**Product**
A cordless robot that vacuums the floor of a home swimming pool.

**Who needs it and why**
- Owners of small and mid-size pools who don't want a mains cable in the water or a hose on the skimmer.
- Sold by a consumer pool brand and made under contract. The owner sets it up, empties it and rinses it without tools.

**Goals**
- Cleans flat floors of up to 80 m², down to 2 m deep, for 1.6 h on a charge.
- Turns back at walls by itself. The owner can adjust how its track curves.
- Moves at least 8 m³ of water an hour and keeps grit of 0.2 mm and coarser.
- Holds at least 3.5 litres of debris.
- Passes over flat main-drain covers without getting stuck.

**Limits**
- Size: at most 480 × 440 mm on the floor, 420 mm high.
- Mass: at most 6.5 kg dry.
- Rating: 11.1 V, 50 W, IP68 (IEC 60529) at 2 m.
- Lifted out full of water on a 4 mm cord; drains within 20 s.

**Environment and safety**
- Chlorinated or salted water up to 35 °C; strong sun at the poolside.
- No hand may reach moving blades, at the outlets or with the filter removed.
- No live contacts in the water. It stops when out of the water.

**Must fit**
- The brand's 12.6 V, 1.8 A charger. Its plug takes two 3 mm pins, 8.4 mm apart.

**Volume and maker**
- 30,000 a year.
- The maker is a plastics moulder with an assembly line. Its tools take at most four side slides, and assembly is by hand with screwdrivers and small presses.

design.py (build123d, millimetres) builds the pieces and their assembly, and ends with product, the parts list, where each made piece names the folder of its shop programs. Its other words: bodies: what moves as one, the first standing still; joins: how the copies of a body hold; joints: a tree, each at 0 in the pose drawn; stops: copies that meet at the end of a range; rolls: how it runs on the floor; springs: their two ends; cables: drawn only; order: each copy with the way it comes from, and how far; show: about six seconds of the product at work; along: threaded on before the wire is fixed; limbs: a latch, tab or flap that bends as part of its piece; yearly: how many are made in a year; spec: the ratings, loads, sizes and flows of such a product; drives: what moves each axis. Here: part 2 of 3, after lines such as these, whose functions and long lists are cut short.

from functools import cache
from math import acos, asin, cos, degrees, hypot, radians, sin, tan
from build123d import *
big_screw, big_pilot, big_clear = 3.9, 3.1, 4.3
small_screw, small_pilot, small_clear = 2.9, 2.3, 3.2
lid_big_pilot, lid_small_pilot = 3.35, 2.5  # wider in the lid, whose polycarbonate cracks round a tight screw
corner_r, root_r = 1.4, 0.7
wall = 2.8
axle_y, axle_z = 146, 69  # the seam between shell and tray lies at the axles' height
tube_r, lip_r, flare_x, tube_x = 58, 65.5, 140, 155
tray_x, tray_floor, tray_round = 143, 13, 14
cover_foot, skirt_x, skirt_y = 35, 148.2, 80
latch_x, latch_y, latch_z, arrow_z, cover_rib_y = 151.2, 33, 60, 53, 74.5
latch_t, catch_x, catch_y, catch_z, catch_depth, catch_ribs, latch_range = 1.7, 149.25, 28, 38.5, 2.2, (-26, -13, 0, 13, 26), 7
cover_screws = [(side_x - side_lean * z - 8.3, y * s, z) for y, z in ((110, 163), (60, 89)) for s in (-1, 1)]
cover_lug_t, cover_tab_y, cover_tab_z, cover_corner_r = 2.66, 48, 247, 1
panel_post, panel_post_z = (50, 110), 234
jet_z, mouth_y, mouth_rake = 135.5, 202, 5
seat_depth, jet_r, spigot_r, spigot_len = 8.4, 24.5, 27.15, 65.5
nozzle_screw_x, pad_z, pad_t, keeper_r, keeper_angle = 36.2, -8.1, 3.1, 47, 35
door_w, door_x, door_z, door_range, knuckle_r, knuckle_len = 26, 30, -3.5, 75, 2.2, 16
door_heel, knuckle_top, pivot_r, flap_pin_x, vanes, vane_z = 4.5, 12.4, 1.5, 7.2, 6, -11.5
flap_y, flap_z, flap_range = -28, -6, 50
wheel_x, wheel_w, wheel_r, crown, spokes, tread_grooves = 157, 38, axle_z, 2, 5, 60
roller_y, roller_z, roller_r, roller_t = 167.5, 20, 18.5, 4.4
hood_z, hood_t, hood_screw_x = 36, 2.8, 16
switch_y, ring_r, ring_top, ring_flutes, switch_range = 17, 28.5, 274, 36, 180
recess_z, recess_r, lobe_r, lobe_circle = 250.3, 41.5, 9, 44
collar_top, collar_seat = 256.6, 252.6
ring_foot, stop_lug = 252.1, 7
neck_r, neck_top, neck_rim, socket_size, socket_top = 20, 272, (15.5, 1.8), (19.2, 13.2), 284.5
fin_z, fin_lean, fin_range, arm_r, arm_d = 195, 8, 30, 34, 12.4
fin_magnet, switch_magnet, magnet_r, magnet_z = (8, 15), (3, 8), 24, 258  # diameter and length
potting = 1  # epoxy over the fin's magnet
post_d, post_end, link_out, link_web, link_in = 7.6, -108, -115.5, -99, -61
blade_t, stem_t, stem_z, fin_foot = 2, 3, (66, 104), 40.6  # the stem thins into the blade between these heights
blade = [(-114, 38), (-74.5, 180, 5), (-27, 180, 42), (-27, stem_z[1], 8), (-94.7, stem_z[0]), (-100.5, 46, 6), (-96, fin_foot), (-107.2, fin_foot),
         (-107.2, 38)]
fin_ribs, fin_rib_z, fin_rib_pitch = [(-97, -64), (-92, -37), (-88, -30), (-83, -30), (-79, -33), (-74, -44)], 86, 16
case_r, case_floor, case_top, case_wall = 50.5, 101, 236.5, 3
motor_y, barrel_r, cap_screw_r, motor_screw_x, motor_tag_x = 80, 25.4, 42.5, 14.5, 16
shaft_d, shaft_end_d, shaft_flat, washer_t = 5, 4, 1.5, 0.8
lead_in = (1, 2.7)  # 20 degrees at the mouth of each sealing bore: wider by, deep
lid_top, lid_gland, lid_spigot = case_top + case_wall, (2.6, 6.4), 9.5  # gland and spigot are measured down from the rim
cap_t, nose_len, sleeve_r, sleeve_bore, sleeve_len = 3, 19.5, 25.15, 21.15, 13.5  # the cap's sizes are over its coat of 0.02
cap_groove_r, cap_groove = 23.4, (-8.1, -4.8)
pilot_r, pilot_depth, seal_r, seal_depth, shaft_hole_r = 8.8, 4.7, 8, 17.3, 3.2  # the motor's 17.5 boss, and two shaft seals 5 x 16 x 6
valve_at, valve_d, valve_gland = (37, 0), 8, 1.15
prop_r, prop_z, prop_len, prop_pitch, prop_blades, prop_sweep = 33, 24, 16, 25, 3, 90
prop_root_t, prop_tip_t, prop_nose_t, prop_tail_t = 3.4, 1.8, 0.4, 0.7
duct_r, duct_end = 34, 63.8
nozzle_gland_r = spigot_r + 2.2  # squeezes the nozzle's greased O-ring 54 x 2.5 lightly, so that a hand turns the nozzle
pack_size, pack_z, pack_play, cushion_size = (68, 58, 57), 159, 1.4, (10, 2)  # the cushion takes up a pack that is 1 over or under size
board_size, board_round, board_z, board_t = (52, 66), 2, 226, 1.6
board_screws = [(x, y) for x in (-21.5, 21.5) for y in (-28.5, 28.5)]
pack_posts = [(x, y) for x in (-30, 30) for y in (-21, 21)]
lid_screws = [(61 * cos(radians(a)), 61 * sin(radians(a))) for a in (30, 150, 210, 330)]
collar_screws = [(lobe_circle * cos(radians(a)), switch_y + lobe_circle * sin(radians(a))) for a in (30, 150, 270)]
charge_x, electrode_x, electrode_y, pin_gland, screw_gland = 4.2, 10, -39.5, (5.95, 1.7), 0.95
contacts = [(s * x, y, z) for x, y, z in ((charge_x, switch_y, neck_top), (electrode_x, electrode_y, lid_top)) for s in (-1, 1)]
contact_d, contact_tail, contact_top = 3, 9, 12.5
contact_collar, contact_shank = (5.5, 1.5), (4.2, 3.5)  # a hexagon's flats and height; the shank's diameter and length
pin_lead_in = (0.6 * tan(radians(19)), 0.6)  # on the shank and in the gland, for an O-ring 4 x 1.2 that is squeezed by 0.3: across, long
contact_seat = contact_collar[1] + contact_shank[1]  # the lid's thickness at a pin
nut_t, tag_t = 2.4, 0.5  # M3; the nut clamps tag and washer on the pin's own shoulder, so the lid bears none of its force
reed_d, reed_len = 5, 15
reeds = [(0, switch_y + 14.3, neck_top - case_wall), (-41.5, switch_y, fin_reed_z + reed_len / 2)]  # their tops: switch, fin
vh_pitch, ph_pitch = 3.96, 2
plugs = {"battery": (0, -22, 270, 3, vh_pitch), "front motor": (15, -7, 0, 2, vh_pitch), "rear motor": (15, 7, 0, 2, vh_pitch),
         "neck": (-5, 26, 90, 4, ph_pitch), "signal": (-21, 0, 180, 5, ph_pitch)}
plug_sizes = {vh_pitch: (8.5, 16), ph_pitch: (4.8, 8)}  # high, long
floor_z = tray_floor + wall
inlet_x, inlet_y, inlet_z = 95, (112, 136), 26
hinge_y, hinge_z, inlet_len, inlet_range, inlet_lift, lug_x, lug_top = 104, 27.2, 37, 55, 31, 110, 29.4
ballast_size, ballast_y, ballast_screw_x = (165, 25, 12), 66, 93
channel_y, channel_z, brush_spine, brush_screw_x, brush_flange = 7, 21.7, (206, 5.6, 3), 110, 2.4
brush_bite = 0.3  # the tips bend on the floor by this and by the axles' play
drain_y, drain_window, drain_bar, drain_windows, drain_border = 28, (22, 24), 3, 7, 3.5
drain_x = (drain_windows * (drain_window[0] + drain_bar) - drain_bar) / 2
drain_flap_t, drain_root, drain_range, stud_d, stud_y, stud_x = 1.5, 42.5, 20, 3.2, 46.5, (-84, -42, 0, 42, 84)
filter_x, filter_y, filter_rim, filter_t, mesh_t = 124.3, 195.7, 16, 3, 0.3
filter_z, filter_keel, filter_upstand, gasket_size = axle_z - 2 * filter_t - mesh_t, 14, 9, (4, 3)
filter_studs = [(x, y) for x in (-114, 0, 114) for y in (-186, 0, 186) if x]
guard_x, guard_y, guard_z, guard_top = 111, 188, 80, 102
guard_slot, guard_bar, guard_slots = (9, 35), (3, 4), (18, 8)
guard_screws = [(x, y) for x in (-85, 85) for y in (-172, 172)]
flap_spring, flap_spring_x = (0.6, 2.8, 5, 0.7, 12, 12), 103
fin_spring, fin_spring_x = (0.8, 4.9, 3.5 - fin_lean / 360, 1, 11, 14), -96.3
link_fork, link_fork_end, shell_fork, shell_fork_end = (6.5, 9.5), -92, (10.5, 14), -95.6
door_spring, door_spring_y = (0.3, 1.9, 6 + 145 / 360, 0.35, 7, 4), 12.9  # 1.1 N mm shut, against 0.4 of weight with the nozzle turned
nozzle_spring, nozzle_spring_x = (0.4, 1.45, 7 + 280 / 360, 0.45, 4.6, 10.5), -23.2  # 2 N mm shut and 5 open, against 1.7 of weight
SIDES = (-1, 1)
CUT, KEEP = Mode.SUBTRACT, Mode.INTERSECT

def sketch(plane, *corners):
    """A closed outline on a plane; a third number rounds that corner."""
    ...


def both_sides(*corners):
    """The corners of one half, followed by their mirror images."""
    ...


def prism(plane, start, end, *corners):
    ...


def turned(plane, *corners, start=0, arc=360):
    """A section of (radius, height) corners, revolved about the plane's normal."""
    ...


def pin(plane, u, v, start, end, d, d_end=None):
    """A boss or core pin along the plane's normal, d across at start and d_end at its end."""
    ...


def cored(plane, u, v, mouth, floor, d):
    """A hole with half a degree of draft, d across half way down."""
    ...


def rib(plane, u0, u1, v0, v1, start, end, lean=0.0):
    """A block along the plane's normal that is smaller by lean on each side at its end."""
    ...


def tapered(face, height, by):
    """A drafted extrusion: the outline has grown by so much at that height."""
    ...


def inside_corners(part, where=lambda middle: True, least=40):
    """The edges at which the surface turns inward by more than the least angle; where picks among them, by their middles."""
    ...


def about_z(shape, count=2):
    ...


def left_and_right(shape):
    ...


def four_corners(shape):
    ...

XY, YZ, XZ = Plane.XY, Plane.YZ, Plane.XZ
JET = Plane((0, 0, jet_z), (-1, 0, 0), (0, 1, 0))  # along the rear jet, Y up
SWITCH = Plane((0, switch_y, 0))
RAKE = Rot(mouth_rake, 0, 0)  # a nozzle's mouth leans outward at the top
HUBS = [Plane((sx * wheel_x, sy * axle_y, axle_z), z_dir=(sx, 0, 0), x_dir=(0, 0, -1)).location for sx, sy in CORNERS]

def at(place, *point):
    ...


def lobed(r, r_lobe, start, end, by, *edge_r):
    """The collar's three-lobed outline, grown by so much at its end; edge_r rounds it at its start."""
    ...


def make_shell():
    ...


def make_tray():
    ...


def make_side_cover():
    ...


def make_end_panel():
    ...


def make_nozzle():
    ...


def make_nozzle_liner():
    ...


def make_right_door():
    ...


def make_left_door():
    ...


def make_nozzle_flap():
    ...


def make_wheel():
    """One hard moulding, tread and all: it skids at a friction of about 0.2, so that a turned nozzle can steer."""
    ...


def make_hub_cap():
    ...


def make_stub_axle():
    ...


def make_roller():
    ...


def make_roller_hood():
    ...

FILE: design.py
# ---------------------------------------------------------------- fin, built upright about its pivot
@cache
def make_fin():
    with BuildPart() as fin:
        extrude(sketch(XZ, *blade), stem_t / 2, both=True)
        add(prism(YZ, -120, -20, *both_sides((stem_t / 2, 30), (stem_t / 2, stem_z[0]), (blade_t / 2, stem_z[1]), (blade_t / 2, 190))), mode=KEEP)
        for k, (x0, x1) in enumerate(fin_ribs):
            z = fin_rib_z + k * fin_rib_pitch
            add([rib(XZ, x0, x1, z - 0.85, z + 0.85, 0, s * 6.5, 0.25) for s in SIDES])
        add(pin(YZ, 0, arm_r, -113.7, -107.2, arm_d + 0.8))
        add(prism(XZ, -1.5, 1.5, (-113.7, arm_r - 5), (-109, arm_r - 10), (-107.2, arm_r - 10), (-107.2, arm_r - 5)))
        add(pin(YZ, 0, arm_r, -115, -109.4, 9, 8.6), mode=CUT)
        add(rib(YZ, -2.06, 2.06, arm_r - 3.56, arm_r + 3.56, -108, link_web, 0.095))  # flat peg, solvent-welded in the link
    return fin.part


@cache
def make_fin_link():
    wire, coil_r = fin_spring[:2]
    with BuildPart() as link:
        add(rib(YZ, -5.5, 5.5, 5, arm_r - 2, link_web, link_web + 2))
        add([rib(YZ, s * 3.6, s * 5.5, 4, arm_r - 2, link_web, -106, 0.1) for s in SIDES] + [rib(YZ, -4.5, 4.5, 16, 18, link_web, -106, 0.1)])
        add(turned(YZ, (0, link_out), (7, link_out), (7.2, link_web), (8.6, link_web), (8.5, link_web + 2), (0, link_web + 2)))
        add(turned(YZ, (0, link_out - 1), (5.3, link_out - 1), (5.2, post_end + 0.3), (post_d / 2, post_end + 0.3), (post_d / 2 + 0.12, link_web + 2),
                   (0, link_web + 2)), mode=CUT)
        add(turned(Plane((0, 0, arm_r), z_dir=(1, 0, 0)), (0, -107), (arm_d / 2 - 0.1, -107), (arm_d / 2, link_web), (arm_d / 2 - 0.35, link_in),
                   (3.45, link_in), (3.1, link_web + 3), (0, link_web + 3)))
        fillet(inside_corners(link.part, lambda p: post_end + 1 < p.X < link_web + 2.5 and abs(p.Y) < 4), 0.9)
        add(turned(YZ, (6.5, link_web + 1.9), (8.3, link_web + 1.9), (8.2, -91.6), (6.6, -91.6), start=180, arc=180))  # shroud under the spring
        # the whole foot of the fin is solvent-welded in this groove
        add([rib(YZ, -3.4, 3.4, fin_foot - 2, fin_foot + 2.6, link_web, end, 0.08) for end in (-107, link_web + 2.4)])
        add([rib(YZ, -stem_t / 2 - 0.03, stem_t / 2 + 0.03, fin_foot - 0.05, fin_foot + 4, link_web, end, -0.07) for end in (-107, link_web + 4)], mode=CUT)
        add([rib(YZ, -2.1, 2.1, arm_r - 3.6, arm_r + 3.6, -108, link_web + 0.5, 0.1), cored(YZ, 0, arm_r, link_in, link_in - potting - fin_magnet[1],
            fin_magnet[0] + 0.19)], mode=CUT)
        for s in SIDES:  # fork for the spring's leg
            y = s * (wire / 2 + 0.8) - coil_r
            add(rib(YZ, y - 0.75, y + 0.75, *link_fork, link_web + 0.5, link_fork_end, 0.07))
        add(rib(YZ, -4.5, -coil_r - 2, 4, link_fork[1], link_web, link_web + 2))
    return link.part


def torsion_spring(wire, coil_r, coils, pitch, first_leg, last_leg):
    """Coils about Z, drawn as a ring; the first leg comes in along +X under them, the last leaves at their top."""
    height = coils * pitch
    with BuildPart() as spring:
        corners = ((-1, -wire / 2), (1, -wire / 2), (1, height + wire / 2), (-1, height + wire / 2))
        revolve(sketch(XZ, *((coil_r + a * wire / 2, z, wire * 0.45) for a, z in corners)), Axis.Z)
        add([pin(YZ, -coil_r, 0, -first_leg, 0, wire * 0.96), pin(YZ, -coil_r, height, 0, last_leg, wire * 0.96).rotate(Axis.Z, 360 * coils)])
    return spring.part


def make_fin_spring():
    return torsion_spring(*fin_spring)


def make_flap_spring():
    return torsion_spring(*flap_spring)


def make_door_spring():
    return torsion_spring(*door_spring)


def make_nozzle_spring():
    return torsion_spring(*nozzle_spring)


# ---------------------------------------------------------------- switch
@cache
def make_switch_ring():
    under = collar_top - 2.1
    with BuildPart() as ring:
        revolve(sketch(XZ, (neck_r + 0.5, ring_top), (ring_r - 0.3, ring_top, 2.5), (ring_r, under), (ring_r + 3, under), (ring_r + 3, ring_foot),
                       (27.3, ring_foot), (27.3, recess_z + 0.4), (25.8, recess_z + 0.4), (25.5, ring_top - 2.5), (neck_r + 0.5, ring_top - 2.5)), Axis.Z)
        add(about_z(pin(XY, ring_r + 2.8, 0, under + 1, ring_top + 1, 6.7, 7.3), ring_flutes), mode=CUT)  # narrow ribs remain between the flutes
        add(prism(XY, ring_top - 0.4, ring_top + 1, (-neck_r - 1.5, -2), (-neck_r - 1.5, 2), (-neck_r - 5, 0)), mode=CUT)  # pointer
        add(rib(XY, ring_r + 2, ring_r + 7.5, -stop_lug / 2, stop_lug / 2, ring_foot, under))  # stop lug
        add(pin(XY, 0, magnet_r, magnet_z, ring_top - 2, 5.6, 6))  # boss for the magnet
        add([cored(XY, 0, magnet_r, magnet_z, magnet_z + switch_magnet[1], switch_magnet[0] + 0.12), cored(XY, 0, magnet_r, magnet_z, ring_top - 2.2, 2.2)],
            mode=CUT)
    return ring.part


@cache
def make_collar():
    with BuildPart() as collar:
        add(lobed(recess_r - 1.9, lobe_r - 1.7, recess_z, collar_top, -0.1))
        add([pin(SWITCH, 0, 0, recess_z - 1, collar_top - 2, 2 * recess_r - 8, 2 * recess_r - 8.2),
             pin(SWITCH, 0, 0, recess_z, collar_top + 1, 2 * ring_r + 1)], mode=CUT)
        add([rib(XY, s * (ring_r + 4), s * (recess_r - 3), switch_y - stop_lug / 2 - 3, switch_y - stop_lug / 2, collar_top - 1.9, recess_z + 1.4)
             for s in SIDES])  # stops for the ring
        add([turned(Plane((x, y, 0)), (0, recess_z - 1), (big_clear / 2, recess_z - 1), (big_clear / 2, collar_seat), (4.1, collar_seat), (4.2, collar_top + 1),
                    (0, collar_top + 1)) for x, y in collar_screws], mode=CUT)
    return collar.part


# ---------------------------------------------------------------- pump unit
def case_room(t):
    bore, floor = case_r + 2.1 + t / 2, case_top - lid_gland[1]
    return turned(XY, (0, case_floor + case_wall - t), (case_r - 1.3 + t, case_floor + case_wall - t, 2 + t), (case_r + t, floor),
                  (bore, floor), (bore, case_top - lead_in[1]), (bore + lead_in[0], case_top), (bore + lead_in[0], case_top + 1), (0, case_top + 1))


def barrel_room(t):
    return turned(JET, (0, 40), (barrel_r - 0.35 + t, 40), (barrel_r + t, motor_y - lead_in[1]), (barrel_r + lead_in[0] + t, motor_y),
                  (barrel_r + lead_in[0] + t, motor_y + 1), (0, motor_y + 1))


def lid_lugs(start, end):
    return [prism(Plane((0, 0, 0), (x, y, 0), (0, 0, 1)), start, end, (45, -9), (66, -4.4, 4), (66, 4.4, 4), (45, 9)) for x, y in lid_screws]


@cache
def make_pump_case():
    outer = case_r + case_wall
    with BuildPart() as case:
        revolve(sketch(XZ, (0, case_floor), (outer - 1.3, case_floor, 5), (outer, case_top - 11), (outer + 2.3, case_top - 6), (outer + 2.3, case_top),
                       (0, case_top)), Axis.Z)
        add(lid_lugs(case_top - case_wall, case_top))
        add(about_z(turned(JET, (0, 35), (barrel_r + 2.6, 35), (barrel_r + 3, motor_y - 9), (barrel_r + 3.8, motor_y), (0, motor_y))))
        for s in SIDES:  # bosses for the motor caps, each on a web
            add(about_z(turned(Plane((0, 0, jet_z + s * cap_screw_r), z_dir=(0, 1, 0)), (0, motor_y - 16), (4.3, motor_y - 14), (4.3, motor_y), (0, motor_y))))
            add(about_z(prism(YZ, -1.4, 1.4, (motor_y, jet_z + s * 28), (motor_y, jet_z + s * cap_screw_r), (motor_y - 14, jet_z + s * cap_screw_r),
                              (motor_y - 25, jet_z + s * 27))))
        fillet(inside_corners(case.part, lambda p: hypot(p.X, p.Y) < outer and p.Z < case_top - 11), corner_r)  # where the barrels leave the tub
        add([case_room(0), *about_z(barrel_room(0))], mode=CUT)
        # ribs that carry the battery and hem it in, with a lead-in at their tops
        (x, y), top = (size / 2 + pack_play for size in pack_size[:2]), pack_z + 20
        ends = prism(XZ, -20, 0, (x - 0.1, pack_z), (x + 0.05, top - 6), (x + 2.5, top), (55, top), (55, pack_z))
        flanks = prism(YZ, 20, 35, (y - 0.8, case_floor), (y + 0.05, top - 6), (y + 2.5, top), (55, top), (55, case_floor))
        ribs = [rib(XY, 25.5, 55, 14.8, 17.6, case_floor, pack_z, 0.55), ends & rib(XY, 30, 60, 15.35, 17.05, pack_z, top, 0.18),
                flanks & rib(XY, 25.9, 28.9, 25, 60, case_floor, top, 0.85)]
        add([copy for r in ribs for copy in four_corners((r & case_room(1.2)).solid())])
        fillet(inside_corners(case.part, lambda p: hypot(p.X, p.Y) < outer and p.Z < case_top - 4 and abs(p.Z - top) > 1), root_r)
        add([hole for s in SIDES for hole in about_z(cored(JET, 0, s * cap_screw_r, motor_y + 1, motor_y - 12.5, big_pilot))], mode=CUT)
        add([pin(XY, x, y, case_top - 4, case_top + 1, small_clear) for x, y in lid_screws], mode=CUT)
    return case.part


def neck(t):
    top, (rim_r, rim_h) = neck_top - t * case_wall / 2.5, neck_rim
    edge = [(neck_r - t, top, 3 - t)] if t else [(neck_r, top + rim_h, 1), (rim_r + 0.5, top + rim_h), (rim_r, top)]
    return turned(SWITCH, (0, case_top - t), (neck_r + 0.5 - t, case_top - t), *edge, (0, top))


def hexagon(flats):
    """Corners of a hexagon whose flats face along X."""
    return [(flats / 2 / cos(radians(30)) * cos(radians(a)), flats / 2 / cos(radians(30)) * sin(radians(a))) for a in range(30, 390, 60)]


@cache
def make_case_lid():
    (long, wide), spigot, gland, foot = socket_size, case_r - 0.3, case_top - lid_gland[0], case_top - lid_spigot
    with BuildPart() as lid:
        # its shoulder pushes the O-ring down past the case's lead-in
        revolve(sketch(XZ, (0, lid_top), (case_r + 5.3, lid_top), (case_r + 5.3, case_top), (case_r + 2, case_top), (case_r + 1.9, gland), (spigot, gland),
                       (spigot - 0.06, foot + 1.6), (spigot - 0.7, foot), (spigot - 1.9, foot), (spigot - 2.1, case_top), (0, case_top)), Axis.Z)
        add(lid_lugs(case_top, lid_top))
        add([pin(XY, x, y, case_top + 1, lid_top + 6.5, 7, 6.6) for x, y in lid_screws] + [pin(XY, x, y, case_top, recess_z - wall, 9, 8.6) for x,
            y in collar_screws])
        add(neck(0))
        add(neck(2.5), mode=CUT)
        add([SWITCH * notch for notch in about_z(rib(XY, neck_rim[0] - 1, neck_r + 1, -2, 2, neck_top, neck_top + 3, -0.1), 4)], mode=CUT)  # the rim drains
        # the charge socket's shroud is slit down to its floor at both ends, and drains there; a rib keys the plug
        add(tapered(sketch(SWITCH.offset(neck_top - 0.5), *both_sides((long / 2, -wide / 2, 1.6), (long / 2, wide / 2, 1.6))), socket_top - neck_top + 0.5,
                    -0.15))
        add([rib(SWITCH, 1.5 - long / 2, long / 2 - 1.5, 1.5 - wide / 2, wide / 2 - 1.5, neck_top, socket_top + 1, -0.15),
             rib(SWITCH, -long / 2 - 1, long / 2 + 1, -1.6, 1.6, neck_top, socket_top + 1, -0.15)], mode=CUT)
        add(rib(SWITCH, -0.8, 0.8, wide / 2 - 3.2, wide / 2 - 0.8, neck_top, socket_top - 1, 0.13))
        add(rib(SWITCH, -0.7, 0.7, 0.8 - wide / 2, wide / 2 - 2, neck_top, neck_top + 3.5, 0.05))  # no puddle joins the pins across this wall
        # under the lid: posts on the battery, bosses for the board and the pins, pockets for the reed switches
        add([pin(XY, x, y, case_top + 1, pack_z + pack_size[2] + 2.4, 4.6, 4.1) for x, y in pack_posts])
        add([pin(XY, x, y, case_top + 1, board_z + board_t, 6.6, 6.2) for x, y in board_screws] + [pin(XY, x, y, max(z, case_top) + 1, z - reed_len, 8.4, 7.95)
            for x, y, z in reeds])
        add([pin(XY, x, y, z - 2, z - contact_seat, 9.6, 9.4) for x, y, z in contacts])
        fillet(inside_corners(lid.part, lambda p: p.Z < lid_top + 1), root_r)
        add([cored(XY, x, y, case_top - 1, case_top + 7.5, lid_small_pilot) for x, y in lid_screws]
            + [cored(XY, x, y, recess_z, lid_top - 0.7, lid_big_pilot) for x, y in collar_screws], mode=CUT)
        add([cored(XY, x, y, board_z, case_top + 0.5, lid_small_pilot) for x, y in board_screws]
            + [cored(XY, x, y, z - reed_len - 1, z, reed_d + 0.19) for x, y, z in reeds], mode=CUT)
        add([cored(XY, *reeds[1][:2], reeds[1][2] - 1, case_top, reed_d - 1), pin(XY, *valve_at, case_top - 1, lid_top + 1, valve_d + 0.2)], mode=CUT)
        # each pin's collar sinks in a hexagon; its O-ring seals on the shank, in a gland with a lead-in
        r, depth = pin_gland[0] / 2, pin_gland[1]
        for x, y, z in contacts:
            under = Plane((x, y, z - contact_seat))
            add([prism(Plane((x, y, z)), -contact_collar[1], 0, *hexagon(contact_collar[0] + 0.1)), pin(under, 0, 0, 0, contact_seat, contact_shank[0] + 0.1),
                 turned(under, (0, 0), (r + pin_lead_in[0], 0), (r, pin_lead_in[1]), (r, depth), (0, depth))], mode=CUT)
    return lid.part


def cap_outside():
    """The motor cap's flange, ears and nose, which stay as cast."""
    with BuildPart() as cap:
        add(tapered(sketch(XY, *both_sides((5, -cap_screw_r - 6, 4.5), (13, -24), (13, 24), (5, cap_screw_r + 6, 4.5))), cap_t, -0.15))
        revolve(sketch(XZ, (0, 0), (barrel_r + 4.8, 0), (barrel_r + 4.6, cap_t), (10.45, cap_t), (10.1, nose_len, 1), (0, nose_len)), Axis.Z)
        add(rib(XY, -barrel_r - 4.2, barrel_r + 4.2, -60, 60, 0, nose_len, 0.5), mode=KEEP)  # flats, where the gate is trimmed
    return cap.part


def cap_holes():
    screw = turned(XY, (0, -1), (2.1, -1), (2.2, cap_t - screw_gland), (3.4, cap_t - screw_gland), (3.48, cap_t), (0, cap_t))
    return [*(Pos(s * motor_screw_x, 0) * screw for s in SIDES), *(pin(XY, 0, s * cap_screw_r, 0, cap_t, big_clear, big_clear + 0.3) for s in SIDES),
            pin(XY, 0, 0, seal_depth - 1, nose_len, 2 * shaft_hole_r - 0.1, 2 * shaft_hole_r + 0.2)]


@cache
def make_motor_cap():
    """Its sleeve and face take the motor's heat to the water on its outside, at 1.2 K/W; the thermal paste on the motor is not drawn"""
    with BuildPart() as cap:
        add(cap_outside())
        groove = [(sleeve_r, cap_groove[1]), (cap_groove_r, cap_groove[1]), (cap_groove_r, cap_groove[0]), (sleeve_r, cap_groove[0])]
        revolve(sketch(XZ, (sleeve_bore, 0), (sleeve_r, 0), *groove, (sleeve_r, 2 - sleeve_len), (sleeve_r - 0.7, -sleeve_len), (sleeve_bore + 0.5, -sleeve_len),
                       (sleeve_bore, 0.5 - sleeve_len)), Axis.Z)
        revolve(sketch(XZ, (0, 0), (pilot_r + 0.4, 0), (pilot_r, 0.4), (pilot_r, pilot_depth), (seal_r + 0.3, pilot_depth), (seal_r, pilot_depth + 0.6),
                       (seal_r, seal_depth), (0, seal_depth)), Axis.Z, mode=CUT)
        add(cap_holes(), mode=CUT)
    return cap.part


def duct_leg(t):
    return [pin(XY, 0, s * cap_screw_r, prop_z + 2.4 + t, 3 + t, 13 - 2 * t, 12.4 - 2 * t) for s in SIDES]


@cache
def make_duct():
    with BuildPart() as duct:
        revolve(sketch(XZ, (duct_r + 0.3, prop_z, 1.8), (duct_r + 5, prop_z), (duct_r + 5, prop_z + 2.4), (duct_r + 2.6, prop_z + 2.4), (duct_r + 2.3, 45),
                       (spigot_r + 4.3, 56), (spigot_r + 4.1, duct_end), (nozzle_gland_r + 0.4, duct_end),
                       (nozzle_gland_r + 0.02, duct_end - 0.4), (nozzle_gland_r - 0.02, duct_end - 3.5), (spigot_r + 0.25, duct_end - 3.5),
                       (spigot_r + 0.32, 55), (duct_r - 0.1, 44)), Axis.Z)
        add(duct_leg(0))
        add([*duct_leg(2.1), *(pin(XY, 0, s * cap_screw_r, 2, 6, big_clear) for s in SIDES)], mode=CUT)
    return duct.part


def blade_sheet(inner, outer, sweep):
    """A left-hand helicoid, centred on +X half way along the hub: turning about +Z, it drives the water along +Z."""
    height = prop_pitch * sweep / 360
    helices = [Edge.make_helix(prop_pitch, height, r, (0, 0, prop_z + prop_len / 2 - height / 2), lefthand=True) for r in (inner, outer)]
    return Face.make_surface_from_curves(*helices).rotate(Axis.Z, sweep / 2)


def blade_section(x, thick):
    """A cut through a blade, square to X: a round nose, thickest at a third of the chord, and a thin tail, all about the helicoid."""
    steps, faces = [k / 12 for k in range(13)], []
    for s in SIDES:
        points = []
        for u in steps:
            angle, edge = prop_sweep * (0.5 - u * u), prop_nose_t + (prop_tail_t - prop_nose_t) * u * u
            t = edge + (thick - edge) * 2.6 * u * (1 - u * u)
            points.append(Vector(x, x * tan(radians(angle)), prop_z + prop_len / 2 - prop_pitch * angle / 360 + s * t / 2))
        faces.append(Edge.make_spline(points[::s], parameters=steps))
    return Wire([faces[0], Edge.make_line(faces[0] @ 1, faces[1] @ 0), faces[1], Edge.make_line(faces[1] @ 1, faces[0] @ 0)])


@cache
def make_propeller():
    top, middle, r = prop_z + prop_len, prop_z + prop_len / 2, shaft_end_d / 2
    with BuildPart() as propeller:
        vane = Solid.make_loft([blade_section(3, prop_root_t), blade_section(prop_r + 1, prop_tip_t)], ruled=True)
        add(about_z((vane & pin(XY, 0, 0, prop_z, top, 2 * prop_r)).solid(), prop_blades))
        # the hub's draft runs away from each blade, above it and below it
        add(pin(XY, 0, 0, prop_z, top, 12, 11.6))
        below = Solid.extrude(blade_sheet(4.5, 8, prop_sweep - 6), (0, 0, -20))
        add(about_z((below & pin(XY, 0, 0, prop_z, top, 12.1, 12.5)).solid(), prop_blades))
        # D-bore on the motor's shaft, narrowest in the middle
        bore = turned(XY, (0, prop_z), (r + 0.11, prop_z), (r + 0.03, middle), (r + 0.11, top), (0, top))
        add(bore - prism(XZ, -4, 4, (shaft_flat + 0.11, prop_z), (4, prop_z), (4, top), (shaft_flat + 0.11, top), (shaft_flat + 0.03, middle)), mode=CUT)
    return propeller.part


@cache
def make_contact_pin():
    r, (flats, collar_t), (shank_d, shank) = contact_d / 2, contact_collar, contact_shank
    with BuildPart() as contact:
        cone = [(shank_d / 2 - pin_lead_in[0], -shank, 0.1), (shank_d / 2, pin_lead_in[1] - shank, 0.5)]  # leads the O-ring onto the shank
        revolve(sketch(XZ, (0, -contact_tail), (r - 0.4, -contact_tail), (r, 0.4 - contact_tail), (r, -shank), *cone, (shank_d / 2, 0),
                       (r, 0), (r, contact_top, 0.8), (0, contact_top)), Axis.Z)  # M3 below the shank
        extrude(sketch(XY, *hexagon(flats)), collar_t)
    return contact.part


def poles(x, y, way, count, pitch):
    """Where a connector's pins lie on the board, from pin 1 on."""
    return [at(Pos(x, y) * Rot(0, 0, way), 0, pitch * ((count - 1) / 2 - k), 0)[:2] for k in range(count)]

@cache
def make_control_board():
    with BuildPart() as board:
        with BuildSketch():
            RectangleRounded(*board_size, board_round)
            with Locations(*board_screws):
                Circle(small_clear / 2, mode=CUT)
            with Locations(*(tuple(place) for plug in plugs.values() if plug[4] == vh_pitch for place in poles(*plug))):
                Circle(0.85, mode=CUT)
        extrude(amount=board_t)
    return board.part


# ---------------------------------------------------------------- guard, filter and what lies in the tray
def guard_posts(t):
    return [pin(XY, x, y, guard_z - t, guard_top - t, 15 - 2 * t, 14 - 2 * t) for x, y in guard_screws]


@cache
def make_guard():
    pitch_x, pitch_y = (slot + bar for slot, bar in zip(guard_slot, guard_bar))
    with BuildPart() as guard:
        with BuildSketch(XY.offset(guard_z)):
            RectangleRounded(2 * guard_x, 2 * guard_y, 8)
            with GridLocations(pitch_x, pitch_y, *guard_slots):
                Rectangle(*guard_slot, mode=CUT)
            with GridLocations(pitch_x, 2 * guard_y - 36, 12, 2):
                Rectangle(guard_slot[0], 24, mode=CUT)
        extrude(amount=3)
        add([*guard_posts(0), *(rib(XY, s * 72 - 1.2, s * 72 + 1.2, -guard_y + 4, guard_y - 4, guard_z + 2, guard_z + 11, 0.2) for s in SIDES)])
        add([*guard_posts(2.4), *(pin(XY, x, y, guard_z, guard_top + 1, big_clear) for x, y in guard_screws)], mode=CUT)
    return guard.part


def filter_panes(z):
    """The outline that frame and clamp share: a rim and a cross round four panes."""
    pane_x, pane_y = filter_x - filter_rim - 4, filter_y - filter_rim - 4
    with BuildSketch(XY.offset(z)) as panes:
        RectangleRounded(2 * filter_x, 2 * filter_y, 3)
        with GridLocations(pane_x + 8, pane_y + 8, 2, 2):
            RectangleRounded(pane_x, pane_y, 5, mode=CUT)
    return panes.sketch


def filter_wall(x, y, start, end, t=2.2):
    return rib(XY, -x, x, -y, y, start, end, 0.15) - rib(XY, t - x, x - t, t - y, y - t, start, end, -0.15)


@cache
def make_filter_frame():
    """Frame and clamp are welded together through the mesh, along rim and cross; with keel and upstands the cross sags 2 mm under a choked mesh."""
    x, y, top = filter_x - gasket_size[0], filter_y - gasket_size[0], filter_z + filter_t
    with BuildPart() as frame:
        extrude(filter_panes(filter_z), filter_t)
        with BuildSketch(XY.offset(top)):  # land round the mesh's edge
            RectangleRounded(2 * filter_x, 2 * filter_y, 3)
            RectangleRounded(2 * filter_x - 3.6, 2 * filter_y - 3.6, 2, mode=CUT)
        extrude(amount=mesh_t)
        add([pin(XY, *stud, top, top + 2.5, 3.8, 3.6) for stud in filter_studs])
        # the wall's chamfered foot finds the seat from 2.5 aside
        add(filter_wall(x, y, filter_z, filter_z - 9, 2.7) & rib(XY, -x - 3, x + 3, -y - 3, y + 3, filter_z, filter_z - 9, 4.6))
        keel = prism(XZ, -2, 2, *both_sides((x - 1.5, filter_z), (x - 1.7, filter_z - 6), (x - 30, filter_z - filter_keel)))
        add(keel & rib(XY, -x, x, -1.1, 1.1, filter_z, filter_z - filter_keel, 0.2))
        fillet(inside_corners(frame.part, lambda p: abs(p.X) < x - 1 and abs(p.Y) < y - 1 and p.Z < top - 1), filter_t / 3)
        fillet(inside_corners(frame.part, lambda p: p.Z < top - 1), root_r)
    return frame.part


@cache
def make_filter_mesh():
    with BuildPart() as mesh:
        with BuildSketch():
            RectangleRounded(2 * filter_x - 4, 2 * filter_y - 4, 3)
            with Locations(*filter_studs):
                Circle(2, mode=CUT)
        extrude(amount=mesh_t)
    return mesh.part


@cache
def make_filter_clamp():
    x, y, top = filter_x - filter_rim + 2.4, filter_y - filter_rim + 2.4, axle_z + filter_upstand
    with BuildPart() as clamp:
        extrude(filter_panes(axle_z - filter_t), filter_t)
        add([filter_wall(x, y, axle_z, top), rib(XY, 1 - x, x - 1, -1.1, 1.1, axle_z, top, 0.15), rib(XY, -1.1, 1.1, 1 - y, y - 1, axle_z, top, 0.15)])
        add([pin(XY, *stud, axle_z - filter_t, axle_z, 4) for stud in filter_studs], mode=CUT)
    return clamp.part


@cache
def make_drain_mesh():
    with BuildPart() as mesh:
        with BuildSketch():
            RectangleRounded(2 * (drain_x + drain_border), drain_window[1] + 2 * drain_border, 3)
        extrude(amount=mesh_t)
    return mesh.part


@cache
def make_drain_flap():
    """Built under the tray's floor, which is at 0. Suction holds it shut; out of the pool, 2 mm of water push it open."""
    half, tip, r = drain_x + 4, drain_y - drain_window[1] / 2 - drain_border, stud_d / 2
    with BuildPart() as flap:
        extrude(sketch(XY, *both_sides((half, tip, 3), (half, stud_y + 4, 3))), amount=-drain_flap_t)
        extrude(sketch(XY, *both_sides((half, drain_root), (half, stud_y + 4, 3))), amount=-drain_flap_t - 1)
        # barbed studs, pulled through the floor
        add([turned(Plane((x, stud_y, 0)), (0, 0), (r, 0), (r, wall), (r + 0.7, wall), (r + 0.7, wall + 0.5), (r - 0.4, wall + 3), (r - 0.5, wall + 7),
                    (0, wall + 7)) for x in stud_x])
    return flap.part


@cache
def make_inlet_flap():
    """Built about its hinge, reaching along +Y."""
    wire, coil_r, leg = *flap_spring[:2], flap_spring[5]
    half, t = inlet_x + 5, hinge_z - inlet_z
    tail = (hinge_z - floor_z - t * cos(radians(inlet_range))) / sin(radians(inlet_range))
    with BuildPart() as flap:
        extrude(sketch(XY, *both_sides((half, 0), (half, inlet_len, 3))), t, both=True)
        add([pin(YZ, 0, 0, -lug_x - 3.2, lug_x + 3.2, 4), *left_and_right(pin(YZ, 0, 0, lug_x - 2.4, lug_x - 0.4, 4.9))])
        add([rib(XY, x - 0.8, x + 0.8, 4, inlet_len - 2, 0, t + 2) for x in range(-96, 97, 48)] + [rib(XY, -96, 96, y - 0.8, y + 0.8, 0, t + 2)
            for y in (4.8, 19.5, inlet_len - 2.8)])
        add(left_and_right(rib(XY, 55, 65, -tail, 0, -t, t)))  # tails that end the swing
        shelf = -coil_r - wire / 2
        add([rib(XY, half - 1.8, half, leg - 5, leg + 2, 0, shelf - 1.8), rib(XY, half - 1, half + 8, leg - 5, leg + 2, shelf - 1.8,
            shelf)])  # shelf under the spring's leg
    return flap.part


@cache
def make_ballast():
    with BuildPart() as ballast:
        Box(*ballast_size)
    return ballast.part


@cache
def make_ballast_cover():
    """Built about the ballast, with its plate's underside at 0."""
    (long, wide, high), reach = ballast_size, hinge_y - ballast_y
    with BuildPart() as cover:
        arm = [(lug_x + 3.6, -wide / 2 - 3.6, 3), (lug_x + 3.6, reach + 4, 1), (lug_x - 0.3, reach + 4, 1), (lug_x - 0.3, reach - 8),
               (lug_x - 12, wide / 2 + 3.6, 5)]
        extrude(sketch(XY, *both_sides(*arm)), 2.4)
        depth = floor_z + 0.3 - lug_top
        add(rib(XY, -long / 2 - 2.6, long / 2 + 2.6, -wide / 2 - 2.6, wide / 2 + 2.6, 0, depth, 0.2) - rib(XY, -long / 2 - 0.3, long / 2 + 0.3, -wide / 2 - 0.3,
            wide / 2 + 0.3, 0, depth, -0.2))
        add([rib(XY, x - 0.9, x + 0.9, -wide / 2 - 1, wide / 2 + 1, 0, floor_z + high - lug_top) for x in (-60, 0, 60)])
        fillet(inside_corners(cover.part), root_r)
        with Locations(*((s * ballast_screw_x, 0, 2.4) for s in SIDES)):
            Hole(big_clear / 2)
    return cover.part


@cache
def make_brush_holder():
    """Built with its back at 0; it shuts the brush's spine in against the channel's roof."""
    (long, wide, high), half = brush_spine, brush_spine[1] / 2 + 2.3
    with BuildPart() as holder:
        extrude(sketch(XY, *both_sides((brush_screw_x + 5, -half, 3), (brush_screw_x + 5, half, 3))), amount=-brush_flange)
        add(rib(XY, -long / 2 - 2.3, long / 2 + 2.3, -half, half, -brush_flange, -high - 2, 0.05))
        add([rib(XY, -long / 2 - 0.3, long / 2 + 0.3, -wide / 2 - 0.2, wide / 2 + 0.2, 0, -high - 0.1, 0.05), rib(XY, 0.5 - long / 2, long / 2 - 0.5, -2.1, 2.1,
            0, -high - 3)], mode=CUT)
        with Locations((brush_screw_x, 0, 0), (-brush_screw_x, 0, 0)):
            Hole(small_clear / 2)
    return holder.part


# ---------------------------------------------------------------- bought parts
@cache
def make_screw(d, length):
    """Pan head with a cross recess: for plastics, or with d a whole number ISO 7045."""
    head_r, head_h, point = (d, 0.775 * d, 0.1 * d) if d == int(d) else (0.95 * d, 0.83 * d, 0.8 * d)
    with BuildPart() as screw:
        revolve(sketch(XZ, (0, -length), (d / 2 - point / 2, -length), (d / 2, point - length), (d / 2, 0), (head_r, 0), (head_r, head_h, 0.42 * d),
                       (0, head_h)), Axis.Z)
        add([prism(plane, -0.1 * d, 0.1 * d, *both_sides((0.15 * d, 0.3 * d), (0.55 * d, head_h + 0.1))) for plane in (XZ, YZ)], mode=CUT)
    return screw.part


@cache
def make_nut(d, flats, high, collar=0.0):
    with BuildPart() as nut:
        with BuildSketch():
            RegularPolygon(flats / 2, 6, major_radius=False)
        extrude(amount=high)
        if collar:
            add(pin(XY, 0, 0, high, high + collar, flats - 0.4, flats - 1.4))
        Hole(d / 2)
    return nut.part


@cache
def make_round(d, start, end, bore=0.0):
    """Washers, magnets, pins, pads and reed switches."""
    with BuildPart() as piece:
        revolve(sketch(XZ, (bore / 2, start), (d / 2, start), (d / 2, end), (bore / 2, end)), Axis.Z)
    return piece.part


@cache
def make_o_ring(bore, cord):
    with BuildPart() as ring:
        Torus((bore + cord) / 2, cord / 2)
    return ring.part


def make_shaft_seal():
    with BuildPart() as seal:
        revolve(sketch(XZ, (2.45, 0), (7.6, 0), (8.08, 0.6), (8.08, 6), (6.4, 6), (6.4, 1.6), (4.2, 1.6), (4.2, 5.2), (2.9, 5.2), (2.35, 4.2), (2.9, 2)),
                Axis.Z)
    return seal.part


def make_motor():
    """The can of a 775 motor: 17.5 pilot, two M4 holes 29 apart, two tags; with plus on the marked tag, at +X, it turns about +Z."""
    with BuildPart() as motor:
        revolve(sketch(XZ, (2.53, 4.5), (8.75, 4.5), (8.75, 0), (21, 0, 1), (21, -14), (22.3, -14), (22.3, -48), (21, -48), (21, -66, 1), (7.5, -66),
                       (7.5, -70), (2.53, -70), (2.53, -56), (15.5, -56), (15.5, -9), (2.53, -9)), Axis.Z)
        add([pin(XY, motor_tag_x, 6, -66, -66.3, 3), *(rib(XY, s * motor_tag_x - 0.3, s * motor_tag_x + 0.3, -2.4, 2.4, -66, -73) for s in SIDES)])
        add([pin(XY, s * motor_screw_x, 0, -7, 0, 4) for s in SIDES], mode=CUT)
    return motor.part


def make_rotor():
    with BuildPart() as rotor:
        r, step, end = shaft_d / 2, prop_z - washer_t, prop_z + prop_len + 7  # the nut clamps hub and washer against the step, which takes the thrust
        revolve(sketch(XZ, (0, -69), (r, -69), (r, -55.8), (6, -55.8), (6, -46), (15, -46), (15, -12), (4, -12), (4, -9.2), (r, -9.2), (r, step, 0.1),
                       (shaft_end_d / 2, step), (shaft_end_d / 2, end), (0, end)), Axis.Z)
        add(rib(XY, shaft_flat, 4, -3, 3, prop_z - 0.3, end), mode=CUT)  # flat for the propeller
    return rotor.part


def make_battery():
    """Nine 18650 cells between two holders, with the protection board along one side."""
    long, wide, high = pack_size
    with BuildPart() as pack:
        add([prism(YZ, s * (long / 2 - 10), s * long / 2, *both_sides((wide / 2, 0, 3), (wide / 2, high, 3))) for s in SIDES])
        add([pin(YZ, 18.6 * i, high / 2 + 18.6 * k, -25, 25, 18.2) for i in (-1, 0, 1) for k in (-1, 0, 1)])
        add(rib(XY, -24, 24, -wide / 2 - 3, -wide / 2 + 2.5, 16, 46))
    return pack.part


def make_band(long, wide, t, high):
    """Foam tape laid round a rectangle, which is its inside."""
    with BuildPart() as band:
        with BuildSketch():
            RectangleRounded(long + 2 * t, wide + 2 * t, t * 0.75)
            Rectangle(long, wide, mode=CUT)
        extrude(amount=high)
    return band.part


def make_relief_valve():
    """A spring-loaded poppet in a hexagon body, with the groove for its O-ring under the head; the poppet is not drawn."""
    r = valve_d / 2
    with BuildPart() as valve:
        extrude(sketch(XY, *hexagon(15)), 6)
        revolve(sketch(XZ, (0, 0), (r, 0), (r, -8.5), (r - 0.5, -9), (2, -9), (2, -1), (0, -1)), Axis.Z)
        revolve(sketch(XZ, (4.5, 0), (6.5, 0), (6.5, valve_gland), (4.5, valve_gland)), Axis.Z, mode=CUT)
        add(pin(XY, 0, 0, 4.5, 6, 8), mode=CUT)
    return valve.part


def make_connector(count, pitch):
    """A side-entry header with its keyed plug; the wires leave along +X."""
    half, (high, long) = count * pitch / 2 + 0.3, plug_sizes[pitch]
    with BuildPart() as connector:
        add([rib(XY, -1.5, long * 0.6, -half, half, 0, high), rib(XY, long * 0.6, long, 0.5 - half, half - 0.5, 0.6, high - 1),
             rib(XY, long * 0.3, long * 0.9, -1, 1, high - 1, high + 0.8)])
    return connector.part


def make_solder_tag():
    with BuildPart() as tag:
        with BuildSketch():
            Circle(3)
            Rectangle(10, 3, align=(Align.MIN, Align.CENTER))
            Circle(1.6, mode=CUT)
        extrude(amount=tag_t)
    return tag.part


def make_bristles():
    long, wide, high = brush_spine
    with BuildPart() as strip:
        add(rib(XY, -long / 2, long / 2, -wide / 2, wide / 2, 0, -high))
        add([pin(XY, x, 0, -high, -channel_z - brush_bite, 2.8, 3.8) for x in range(-100, 101, 5)])
    return strip.part


# ---------------------------------------------------------------- places
ENDS = [Rot(0, 0, 180), Location()]  # front, rear
MOUTHS = [end * JET.offset(mouth_y).location for end in ENDS]
MOTORS = [end * JET.offset(motor_y).location for end in ENDS]
SPOKE_TURN = [Rot(0, 0, a) for a in (-14, 6, 20, -10)]
FIN = Pos(0, switch_y, fin_z) * Rot(fin_lean, 0, 0)
HINGES = [end * Pos(0, hinge_y, hinge_z) for end in ENDS]
FLAP_SPRINGS = [place * YZ.offset(flap_spring_x).location for place in HINGES]
FIN_SPRING = FIN * Plane((fin_spring_x, 0, 0), (0, 0, -1), (1, 0, 0)).location
DOOR_SPRINGS = [RAKE * Plane((s * door_x, door_spring_y + (s < 0) * door_spring[2] * door_spring[3], door_z), (0, 0, 1), (0, s, 0)).location for s in SIDES]
NOZZLE_SPRING = RAKE * Plane((nozzle_spring_x, flap_y, flap_z), (0, 0, 1), (1, 0, 0)).location
DOWN = Rot(180, 0, 0)
TAG_TURN = [270, 270, 90, 90]
PIN_SEATS = [Pos(x, y, z - contact_seat) for x, y, z in contacts]
PLUGS = {name: Pos(x, y, board_z) * Rot(0, 0, turn) * DOWN for name, (x, y, turn, count, pitch) in plugs.items()}

if __name__ == "__main__":
    screw_13, screw_16, screw_small = make_screw(big_screw, 13), make_screw(big_screw, 16), make_screw(small_screw, 9.5)
    seal, motor, rotor, tag, spring = make_shaft_seal(), make_motor(), make_rotor(), make_solder_tag(), make_flap_spring()
    door_coil, nozzle_coil = make_door_spring(), make_nozzle_spring()
    assembly = Compound(children=[
        Location() * make_tray(),  # Tray-1
        Location() * make_shell(),  # Shell-1
        *[end * make_side_cover() for end in ENDS],  # Side cover
        *[end * Pos(x, y, z - cover_lug_t / 2) * DOWN * screw_13 for end in ENDS for x, y, z in cover_screws],  # Cover screw
        *[end * make_end_panel() for end in ENDS],  # End panel
        *[end * Pos(s * panel_post[0], panel_post[1], panel_post_z - wall) * DOWN * screw_13 for end in ENDS for s in SIDES],  # Panel screw
        *[mouth * make_nozzle() for mouth in MOUTHS],  # Nozzle
        *[mouth * make_nozzle_liner() for mouth in MOUTHS],  # Nozzle liner
        *[mouth * Pos(s * nozzle_screw_x, 0, pad_z - pad_t) * DOWN * make_screw(2.2, 8) for mouth in MOUTHS for s in SIDES],  # Liner screw
        *[mouth * RAKE * make_left_door() for mouth in MOUTHS],  # Left door
        *[mouth * RAKE * make_right_door() for mouth in MOUTHS],  # Right door
        *[mouth * RAKE * make_nozzle_flap() for mouth in MOUTHS],  # Nozzle flap
        *[mouth * RAKE * Pos(s * flap_pin_x, flap_y, flap_z) * Rot(0, s * 90, 0) * make_round(2, 0, 20) for mouth in MOUTHS for s in SIDES],  # Flap pin
        *[mouth * place * door_coil for mouth in MOUTHS for place in DOOR_SPRINGS],  # Door spring
        *[mouth * NOZZLE_SPRING * nozzle_coil for mouth in MOUTHS],  # Nozzle spring
        *[place * Pos(0, 0, duct_end - 2.2) * make_o_ring(54, 2.5) for place in MOTORS],  # Nozzle O-ring
        *[hub * turn * make_wheel() for hub, turn in zip(HUBS, SPOKE_TURN)],  # Wheel
        *[hub * make_hub_cap() for hub in HUBS],  # Hub cap
        *[hub * make_stub_axle() for hub in HUBS],  # Stub axle
        *[hub * Pos(0, 0, tube_x - wall - 0.05 - wheel_x) * DOWN * screw_16 for hub in HUBS],  # Axle screw
        *[end * Pos(0, roller_y, roller_z) * Rot(0, 90, 0) * make_roller() for end in ENDS],  # Roller
        *[end * Pos(0, roller_y, hood_z) * make_roller_hood() for end in ENDS],  # Roller hood
        *[end * Pos(s * hood_screw_x, roller_y, hood_z + hood_t) * screw_small for end in ENDS for s in SIDES],  # Hood screw
        FIN * make_fin(),  # Fin-1
        FIN * make_fin_link(),  # Fin link-1
        FIN * Pos(link_in - potting, 0, arm_r) * Rot(0, -90, 0) * make_round(fin_magnet[0], 0, fin_magnet[1]),  # Fin magnet-1
        FIN_SPRING * make_fin_spring(),  # Fin spring-1
        Pos(post_end, switch_y, fin_z) * Rot(0, -90, 0) * make_round(9, 0, 0.8, 4.3),  # Fin washer-1
        Pos(post_end - 0.8, switch_y, fin_z) * Rot(0, -90, 0) * screw_13,  # Fin screw-1
        SWITCH.location * make_switch_ring(),  # Switch ring-1
        Pos(0, switch_y + magnet_r, magnet_z) * make_round(switch_magnet[0], 0, switch_magnet[1]),  # Switch magnet-1
        Pos(0, switch_y, (recess_z + ring_foot) / 2) * make_round(63, -1.25, 1.25, 55),  # Friction ring-1
        Location() * make_collar(),  # Collar-1
        *[Pos(x, y, collar_seat) * screw_13 for x, y in collar_screws],  # Collar screw
        Location() * make_pump_case(),  # Pump case-1
        Location() * make_case_lid(),  # Case lid-1
        Pos(0, 0, case_top - sum(lid_gland) / 2) * make_o_ring(99.5, 3),  # Lid O-ring-1
        Pos(*valve_at, lid_top) * make_relief_valve(),  # Relief valve-1
        Pos(*valve_at, lid_top + valve_gland / 2) * make_o_ring(9, 1.5),  # Valve O-ring-1
        Pos(*valve_at, case_top) * DOWN * make_nut(valve_d, 13, 4),  # Valve nut-1
        *[Pos(x, y, case_top - case_wall) * DOWN * screw_small for x, y in lid_screws],  # Lid screw
        *[place * make_motor_cap() for place in MOTORS],  # Motor cap
        *[place * Pos(0, 0, sum(cap_groove) / 2) * make_o_ring(46, 2.5) for place in MOTORS],  # Cap O-ring
        *[place * Pos(0, 0, z) * seal for place in MOTORS for z in (seal_depth - 6, seal_depth - 12)],  # Shaft seal
        *[place * motor for place in MOTORS],  # Motor
        *[place * rotor for place in MOTORS],  # Rotor
        *[place * Pos(s * motor_screw_x, 0, cap_t) * make_screw(4, 8) for place in MOTORS for s in SIDES],  # Motor screw
        *[place * Pos(s * motor_screw_x, 0, cap_t - screw_gland / 2) * make_o_ring(4, 1.2) for place in MOTORS for s in SIDES],  # Screw O-ring
        *[place * Pos(0, 0, prop_z - washer_t) * make_round(9, 0, washer_t, 4.3) for place in MOTORS],  # Propeller washer
        *[place * make_propeller() for place in MOTORS],  # Propeller
        *[place * Pos(0, 0, prop_z + prop_len) * make_nut(4, 7, 3.2, 1.8) for place in MOTORS],  # Propeller nut
        *[place * make_duct() for place in MOTORS],  # Duct
        *[place * Pos(0, s * cap_screw_r, 5.1) * screw_16 for place in MOTORS for s in SIDES],  # Duct screw
        Pos(0, 0, pack_z) * make_battery(),  # Battery-1
        Pos(0, 0, pack_z + 3) * make_band(*pack_size[:2], *cushion_size[::-1]),  # Battery cushion-1
        *[Pos(x, y, pack_z + pack_size[2]) * DOWN * make_round(6, -3, 0) for x, y in pack_posts],  # Battery pad
        Pos(0, 0, board_z) * make_control_board(),  # Control board-1
        *[Pos(x, y, board_z) * DOWN * screw_small for x, y in board_screws],  # Board screw
        PLUGS["battery"] * make_connector(*plugs["battery"][3:]),  # Battery connector-1
        *[PLUGS[name] * make_connector(*plugs[name][3:]) for name in ("front motor", "rear motor")],  # Motor connector
        PLUGS["signal"] * make_connector(*plugs["signal"][3:]),  # Signal connector-1
        PLUGS["neck"] * make_connector(*plugs["neck"][3:]),  # Neck connector-1
        *[Pos(*place) * make_round(reed_d, -reed_len, 0) for place in reeds],  # Reed switch
        *[seat * Pos(0, 0, contact_shank[1]) * make_contact_pin() for seat in PIN_SEATS],  # Contact pin
        *[seat * Pos(0, 0, pin_gland[1] - 0.7) * make_o_ring(4, 1.2) for seat in PIN_SEATS],  # Pin O-ring
        *[seat * DOWN * make_round(7, 0, tag_t, 3.2) for seat in PIN_SEATS],  # Pin washer
        *[seat * Pos(0, 0, -2 * tag_t) * Rot(0, 0, turn) * tag for seat, turn in zip(PIN_SEATS, TAG_TURN)],  # Solder tag
        *[seat * Pos(0, 0, -2 * tag_t) * DOWN * make_nut(3, 5.5, nut_t) for seat in PIN_SEATS],  # Pin nut
        Location() * make_guard(),  # Guard-1
        *[Pos(x, y, guard_top - 2.4) * DOWN * screw_13 for x, y in guard_screws],  # Guard screw
        Location() * make_filter_frame(),  # Filter frame-1
        Pos(0, 0, filter_z + filter_t) * make_filter_mesh(),  # Filter mesh-1
        Location() * make_filter_clamp(),  # Filter clamp-1
        Pos(0, 0, filter_z - gasket_size[1]) * make_band(*(2 * (half - gasket_size[0]) for half in (filter_x, filter_y)), *gasket_size),  # Filter gasket-1
        *[end * Pos(0, drain_y, floor_z) * make_drain_mesh() for end in ENDS],  # Drain mesh
        *[end * Pos(0, 0, tray_floor) * make_drain_flap() for end in ENDS],  # Drain flap
        *[place * make_inlet_flap() for place in HINGES],  # Inlet flap
        *[place * spring for place in FLAP_SPRINGS],  # Flap spring
        *[end * Pos(0, ballast_y, floor_z + ballast_size[2] / 2) * make_ballast() for end in ENDS],  # Ballast
        *[end * Pos(0, ballast_y, lug_top) * make_ballast_cover() for end in ENDS],  # Ballast cover
        *[end * Pos(s * ballast_screw_x, ballast_y, lug_top + 2.4) * screw_13 for end in ENDS for s in SIDES],  # Ballast screw
        Pos(0, 0, channel_z) * make_brush_holder(),  # Brush holder-1
        Pos(0, 0, channel_z) * make_bristles(),  # Bristles-1
        *[Pos(s * brush_screw_x, 0, channel_z - brush_flange) * DOWN * screw_small for s in SIDES],  # Brush screw
    ])


# ---------------------------------------------------------------- the product
def way(place, *direction):
    return [round(v, 4) for v in (place * Pos(*direction)).position - place.position]


def sprung(copy, place, first, last, wire, coil_r, coils, pitch, first_leg, last_leg):
    """A torsion spring, with the bodies that its two legs bear on."""
    return {"copy": copy, "from": [first, at(place, -first_leg, -coil_r, 0)],
            "to": [last, at(place * Rot(0, 0, 360 * coils), last_leg, -coil_r, coils * pitch)]}


def copies(name, *numbers):
    return [f"{name}-{n}" for n in numbers]


def every(name, count):
    return copies(name, *range(1, count + 1))


def pair(name, k):
    return copies(name, 2 * k - 1, 2 * k)


def made(name, material, finish, **more):
    return {name: {"folder": name.lower().replace(" ", "_"), "material": material, "finish": finish, **more}}


def hinge(name, on, place, point, axis, **more):
    return {"name": name, "type": "hinge", "on": on, "moves": name, "at": at(place, *point), "axis": way(place, *axis), **more}


def put(what, direction, travel, place=Location()):
    return {"put": [what] if isinstance(what, str) else what, "from": way(place, *direction), "travel": travel}


def lead(d, colour, *stations):
    return {"d": d, "finish": f"{colour} plastic", "through": [["frame", list(point), list(direction)] for point, direction in stations]}


WHITE, GREY, BLUE, BLACK, PALE = "#e9e8ec plastic", "#b9bcbf plastic", "#3f9ff0 plastic", "#111214 plastic", "#c9c9c6 plastic"
UP, UNDER, OUT, IN = (0, 0, 1), (0, 0, -1), (1, 0, 0), (-1, 0, 0)
END_NAMES = ["front", "rear"]
WHEEL_NAMES = [f"{end} {hand} wheel" for end in END_NAMES for hand in ("left", "right")]
MOTOR = "brushed DC motor 775, 12 V 50 W, 3000 rpm, two ball bearings, 47 mm stainless shaft"
stainless, spring_wire = {"material": "stainless steel 316", "finish": "stainless steel"}, ("stainless spring steel 301", "stainless steel")
pieces = {
    **made("Tray", "ASA", WHITE), **made("Shell", "ASA", WHITE), **made("Side cover", "ASA", GREY), **made("End panel", "ASA", BLUE),
    **made("Nozzle", "ASA", BLACK), **made("Nozzle liner", "ABS", BLACK),
    **made("Left door", "acetal (POM)", PALE), **made("Right door", "acetal (POM)", PALE), **made("Nozzle flap", "acetal (POM)", PALE),
    **made("Wheel", "PP", "#0b0b0c plastic"), **made("Hub cap", "ASA", BLUE), **made("Stub axle", "acetal (POM)", WHITE),
    **made("Roller", "acetal (POM)", WHITE), **made("Roller hood", "ABS", WHITE),
    **made("Fin", "PC", "clear"), **made("Fin link", "PC", "clear"),
    **made("Fin spring", *spring_wire), **made("Flap spring", *spring_wire), **made("Door spring", *spring_wire), **made("Nozzle spring", *spring_wire),
    **made("Switch ring", "ASA", "#2f8cf0 plastic"), **made("Collar", "ASA", GREY),
    **made("Pump case", "PC-ABS", "#8d9094 plastic"), **made("Case lid", "PC", "#dcd9f2 plastic"), **made("Motor cap", "aluminium A380", "black paint"),
    **made("Duct", "ABS", BLACK), **made("Propeller", "PP-GF30", "#d9822b plastic"),
    **made("Contact pin", "stainless steel 316", "stainless steel",
           threads=[{"male": True, "d": contact_d, "pitch": 0.5, "from": [0, 0, -contact_tail], "to": [0, 0, -contact_shank[1] - 0.5]}]),
    **made("Control board", "FR4", "green"), **made("Guard", "PP", "#55585c plastic"),
    **made("Filter frame", "ABS", "#55585c plastic"), **made("Filter clamp", "ABS", "#55585c plastic"), **made("Drain flap", "silicone", "black rubber"),
    **made("Filter mesh", "fabric", "white"), **made("Drain mesh", "fabric", "white"),  # polyester weave of 180 microns, drawn as plain sheets
    **made("Inlet flap", "PP", "#55585c plastic"), **made("Ballast", "mild steel S235", "black paint"), **made("Ballast cover", "ABS", WHITE),
    **made("Brush holder", "PP", WHITE),
    **{f"{use} screw": {"bought": "TAPPING 3.9x13", **stainless} for use in ("Cover", "Panel", "Fin", "Collar", "Guard", "Ballast")},
    **{f"{use} screw": {"bought": "TAPPING 3.9x16", **stainless} for use in ("Axle", "Duct")},
    **{f"{use} screw": {"bought": "TAPPING 2.9x9.5", **stainless} for use in ("Hood", "Lid", "Board", "Brush")},
    "Liner screw": {"bought": "TAPPING 2.2x8", **stainless},
    "Motor screw": {"bought": "ISO7045 M4x8", **stainless},  # with a nylon locking patch on the thread
    "Propeller nut": {"bought": "ISO10511 M4", **stainless}, "Pin nut": {"bought": "ISO4032 M3", **stainless},
    **{f"{use} washer": {"bought": f"ISO7089 M{d}", **stainless} for use, d in (("Fin", 4), ("Propeller", 4), ("Pin", 3))},
    "Flap pin": {"bought": "ISO2338 2x20", **stainless}, "Valve nut": {"bought": "ISO4035 M8x0.75", **stainless},
    # It lets a venting cell's gas out long before the lid's lugs yield.
    "Relief valve": {"bought": "watertight pressure relief valve M8 x 0.75 for battery cases, opens at 0.3 bar", **stainless, "grams": 9,
                     "threads": [{"male": True, "d": valve_d, "pitch": 0.75, "from": [0, 0, -9], "to": [0, 0, -1]}]},
    **{f"{use} O-ring": {"bought": f"ORING {size}", "material": "rubber EPDM"} for use, size in (("Nozzle", "54x2.5"), ("Lid", "99.5x3"), ("Cap", "46x2.5"),
        ("Screw", "4x1.2"), ("Pin", "4x1.2"), ("Valve", "9x1.5"))},
    "Fin magnet": {"bought": "MAGNET 8x15", "finish": "brass"}, "Switch magnet": {"bought": "MAGNET 3x8"},
    "Shaft seal": {"bought": "rotary shaft seal 5 x 16 x 6, FKM, stainless spring", "material": "rubber FKM", "finish": "black rubber", "grams": 1.5},
    "Motor": {"bought": MOTOR, "material": "steel", "finish": "zinc steel", "grams": 235,
              "threads": [{"male": False, "d": 4, "pitch": 0.7, "from": [s * motor_screw_x, 0, 0], "to": [s * motor_screw_x, 0, -7]} for s in SIDES]},
    "Rotor": {"bought": MOTOR, **stainless, "grams": 125,
              "threads": [{"male": True, "d": 4, "pitch": 0.7, "from": [0, 0, prop_z + prop_len - 1.5], "to": [0, 0, prop_z + prop_len + 7]}]},
    "Battery": {"bought": "lithium-ion battery pack 3S3P 18650, 11.1 V 6600 mAh, with protection board and thermistor", "material": "PVC",
                "finish": "#2456b0 plastic", "grams": 460},
    "Friction ring": {"bought": "soft EPDM foam ring 63 x 55 x 2.5", "material": "foam", "finish": "black rubber", "grams": 0.3},
    "Filter gasket": {"bought": "self-adhesive soft EPDM foam tape 4 x 3", "material": "foam", "finish": "black rubber", "grams": 2},
    "Battery cushion": {"bought": "self-adhesive soft EPDM foam tape 10 x 2", "material": "foam", "finish": "black rubber", "grams": 0.7},
    "Battery pad": {"bought": "self-adhesive rubber pad 6 x 3", "material": "rubber EPDM", "finish": "black rubber", "grams": 0.1},
    "Battery connector": {"bought": "JST VH header with keyed plug, 3 poles, 10 A", "material": "PA6", "finish": "white plastic", "grams": 2},
    "Motor connector": {"bought": "JST VH header with keyed plug, 2 poles, 10 A", "material": "PA6", "finish": "white plastic", "grams": 1.5},
    "Signal connector": {"bought": "JST PH header with keyed plug, 5 poles, 2 A", "material": "PA6", "finish": "white plastic", "grams": 0.8},
    "Neck connector": {"bought": "JST PH header with keyed plug, 4 poles, 2 A", "material": "PA6", "finish": "white plastic", "grams": 0.7},
    "Reed switch": {"bought": "potted reed sensor 5 x 15, 0.5 A, closes at 1 mT", "material": "PA6", "finish": "black plastic", "grams": 1},
    "Solder tag": {"bought": "solder tag M3", "material": "brass C260", "finish": "tin", "grams": 0.2},
    "Bristles": {"bought": "nylon strip brush 206 x 22, filaments of 0.1", "material": "PA6", "finish": "white plastic", "grams": 7, "flexible": True},
}

bodies = {"frame": ["Tray-1"], "fin": ["Fin link-1", "Fin-1", "Fin magnet-1"], "switch": ["Switch ring-1", "Switch magnet-1"]}
joints = [hinge("fin", "frame", Pos(0, switch_y, fin_z), (link_web, 0, 0), OUT, range=[-fin_range - fin_lean, fin_range - fin_lean], holds_by="load"),
          hinge("switch", "frame", SWITCH.location, (0, 0, collar_top), UP, range=[0, switch_range], holds_by=["Friction ring-1", "Switch ring-1"])]
stops = [{"joint": "fin", "at": s * fin_range - fin_lean, "between": ["Fin link-1", "Shell-1"]} for s in SIDES]
stops += [{"joint": "switch", "at": angle, "between": ["Switch ring-1", "Collar-1"]} for angle in (0, switch_range)]
joins = [["Fin-1", "Fin link-1", "glue"], ["Fin magnet-1", "Fin link-1", "glue"], ["Switch magnet-1", "Switch ring-1", "glue"]]
joins += [[reed, "Case lid-1", "glue"] for reed in every("Reed switch", 2)] + [[pad, "Battery-1", "glue"] for pad in every("Battery pad", 4)]
CONNECTORS = ["Battery connector-1", *every("Motor connector", 2), "Signal connector-1", "Neck connector-1"]
joins += [[connector, "Control board-1", "solder"] for connector in CONNECTORS]  # only the header is soldered, the plug pulls out of it
joins += [["Battery cushion-1", "Battery-1", "glue"], ["Filter gasket-1", "Filter frame-1", "glue"], ["Filter clamp-1", "Filter frame-1", "weld"]]
joins += [["Filter gasket-1", "Tray-1", "rests"]]  # the filter lifts out for rinsing; the shell's skirt presses it on its gasket
springs = [sprung("Fin spring-1", FIN_SPRING, "fin", "frame", *fin_spring)]
limbs = [{"name": f"{hand} latch", "of": f"Side cover-{k}", "box": [[tray_x - 5, -latch_y, cover_foot - 1], [tube_x + 5, latch_y, latch_z]],
          "at": at(turn, latch_x - latch_t / 2, 0, latch_z), "axis": way(turn, 0, -1, 0), "range": [0, latch_range]} for k,
          (hand, turn) in enumerate(zip(("left", "right"), ENDS), 1)]
drive_groups, nozzle_groups, tray_steps = [], [], []

for k, (name, hub) in enumerate(zip(WHEEL_NAMES, HUBS), 1):
    bodies[name] = [f"Wheel-{k}", f"Hub cap-{k}"]
    joints.append(hinge(name, "frame", hub, (0, 0, wheel_w / 2), way(hub.inverse(), *OUT)))
    joins.append([f"Hub cap-{k}", f"Wheel-{k}", "snap"])
    tray_steps += [{"group": name, "steps": [{"put": [f"Wheel-{k}"]}, put(f"Stub axle-{k}", UP, 45, hub)]},
                   put(f"@{name}", UP, 20, hub), put(f"Axle screw-{k}", UNDER, 22, hub), put(f"Hub cap-{k}", UP, 15, hub)]
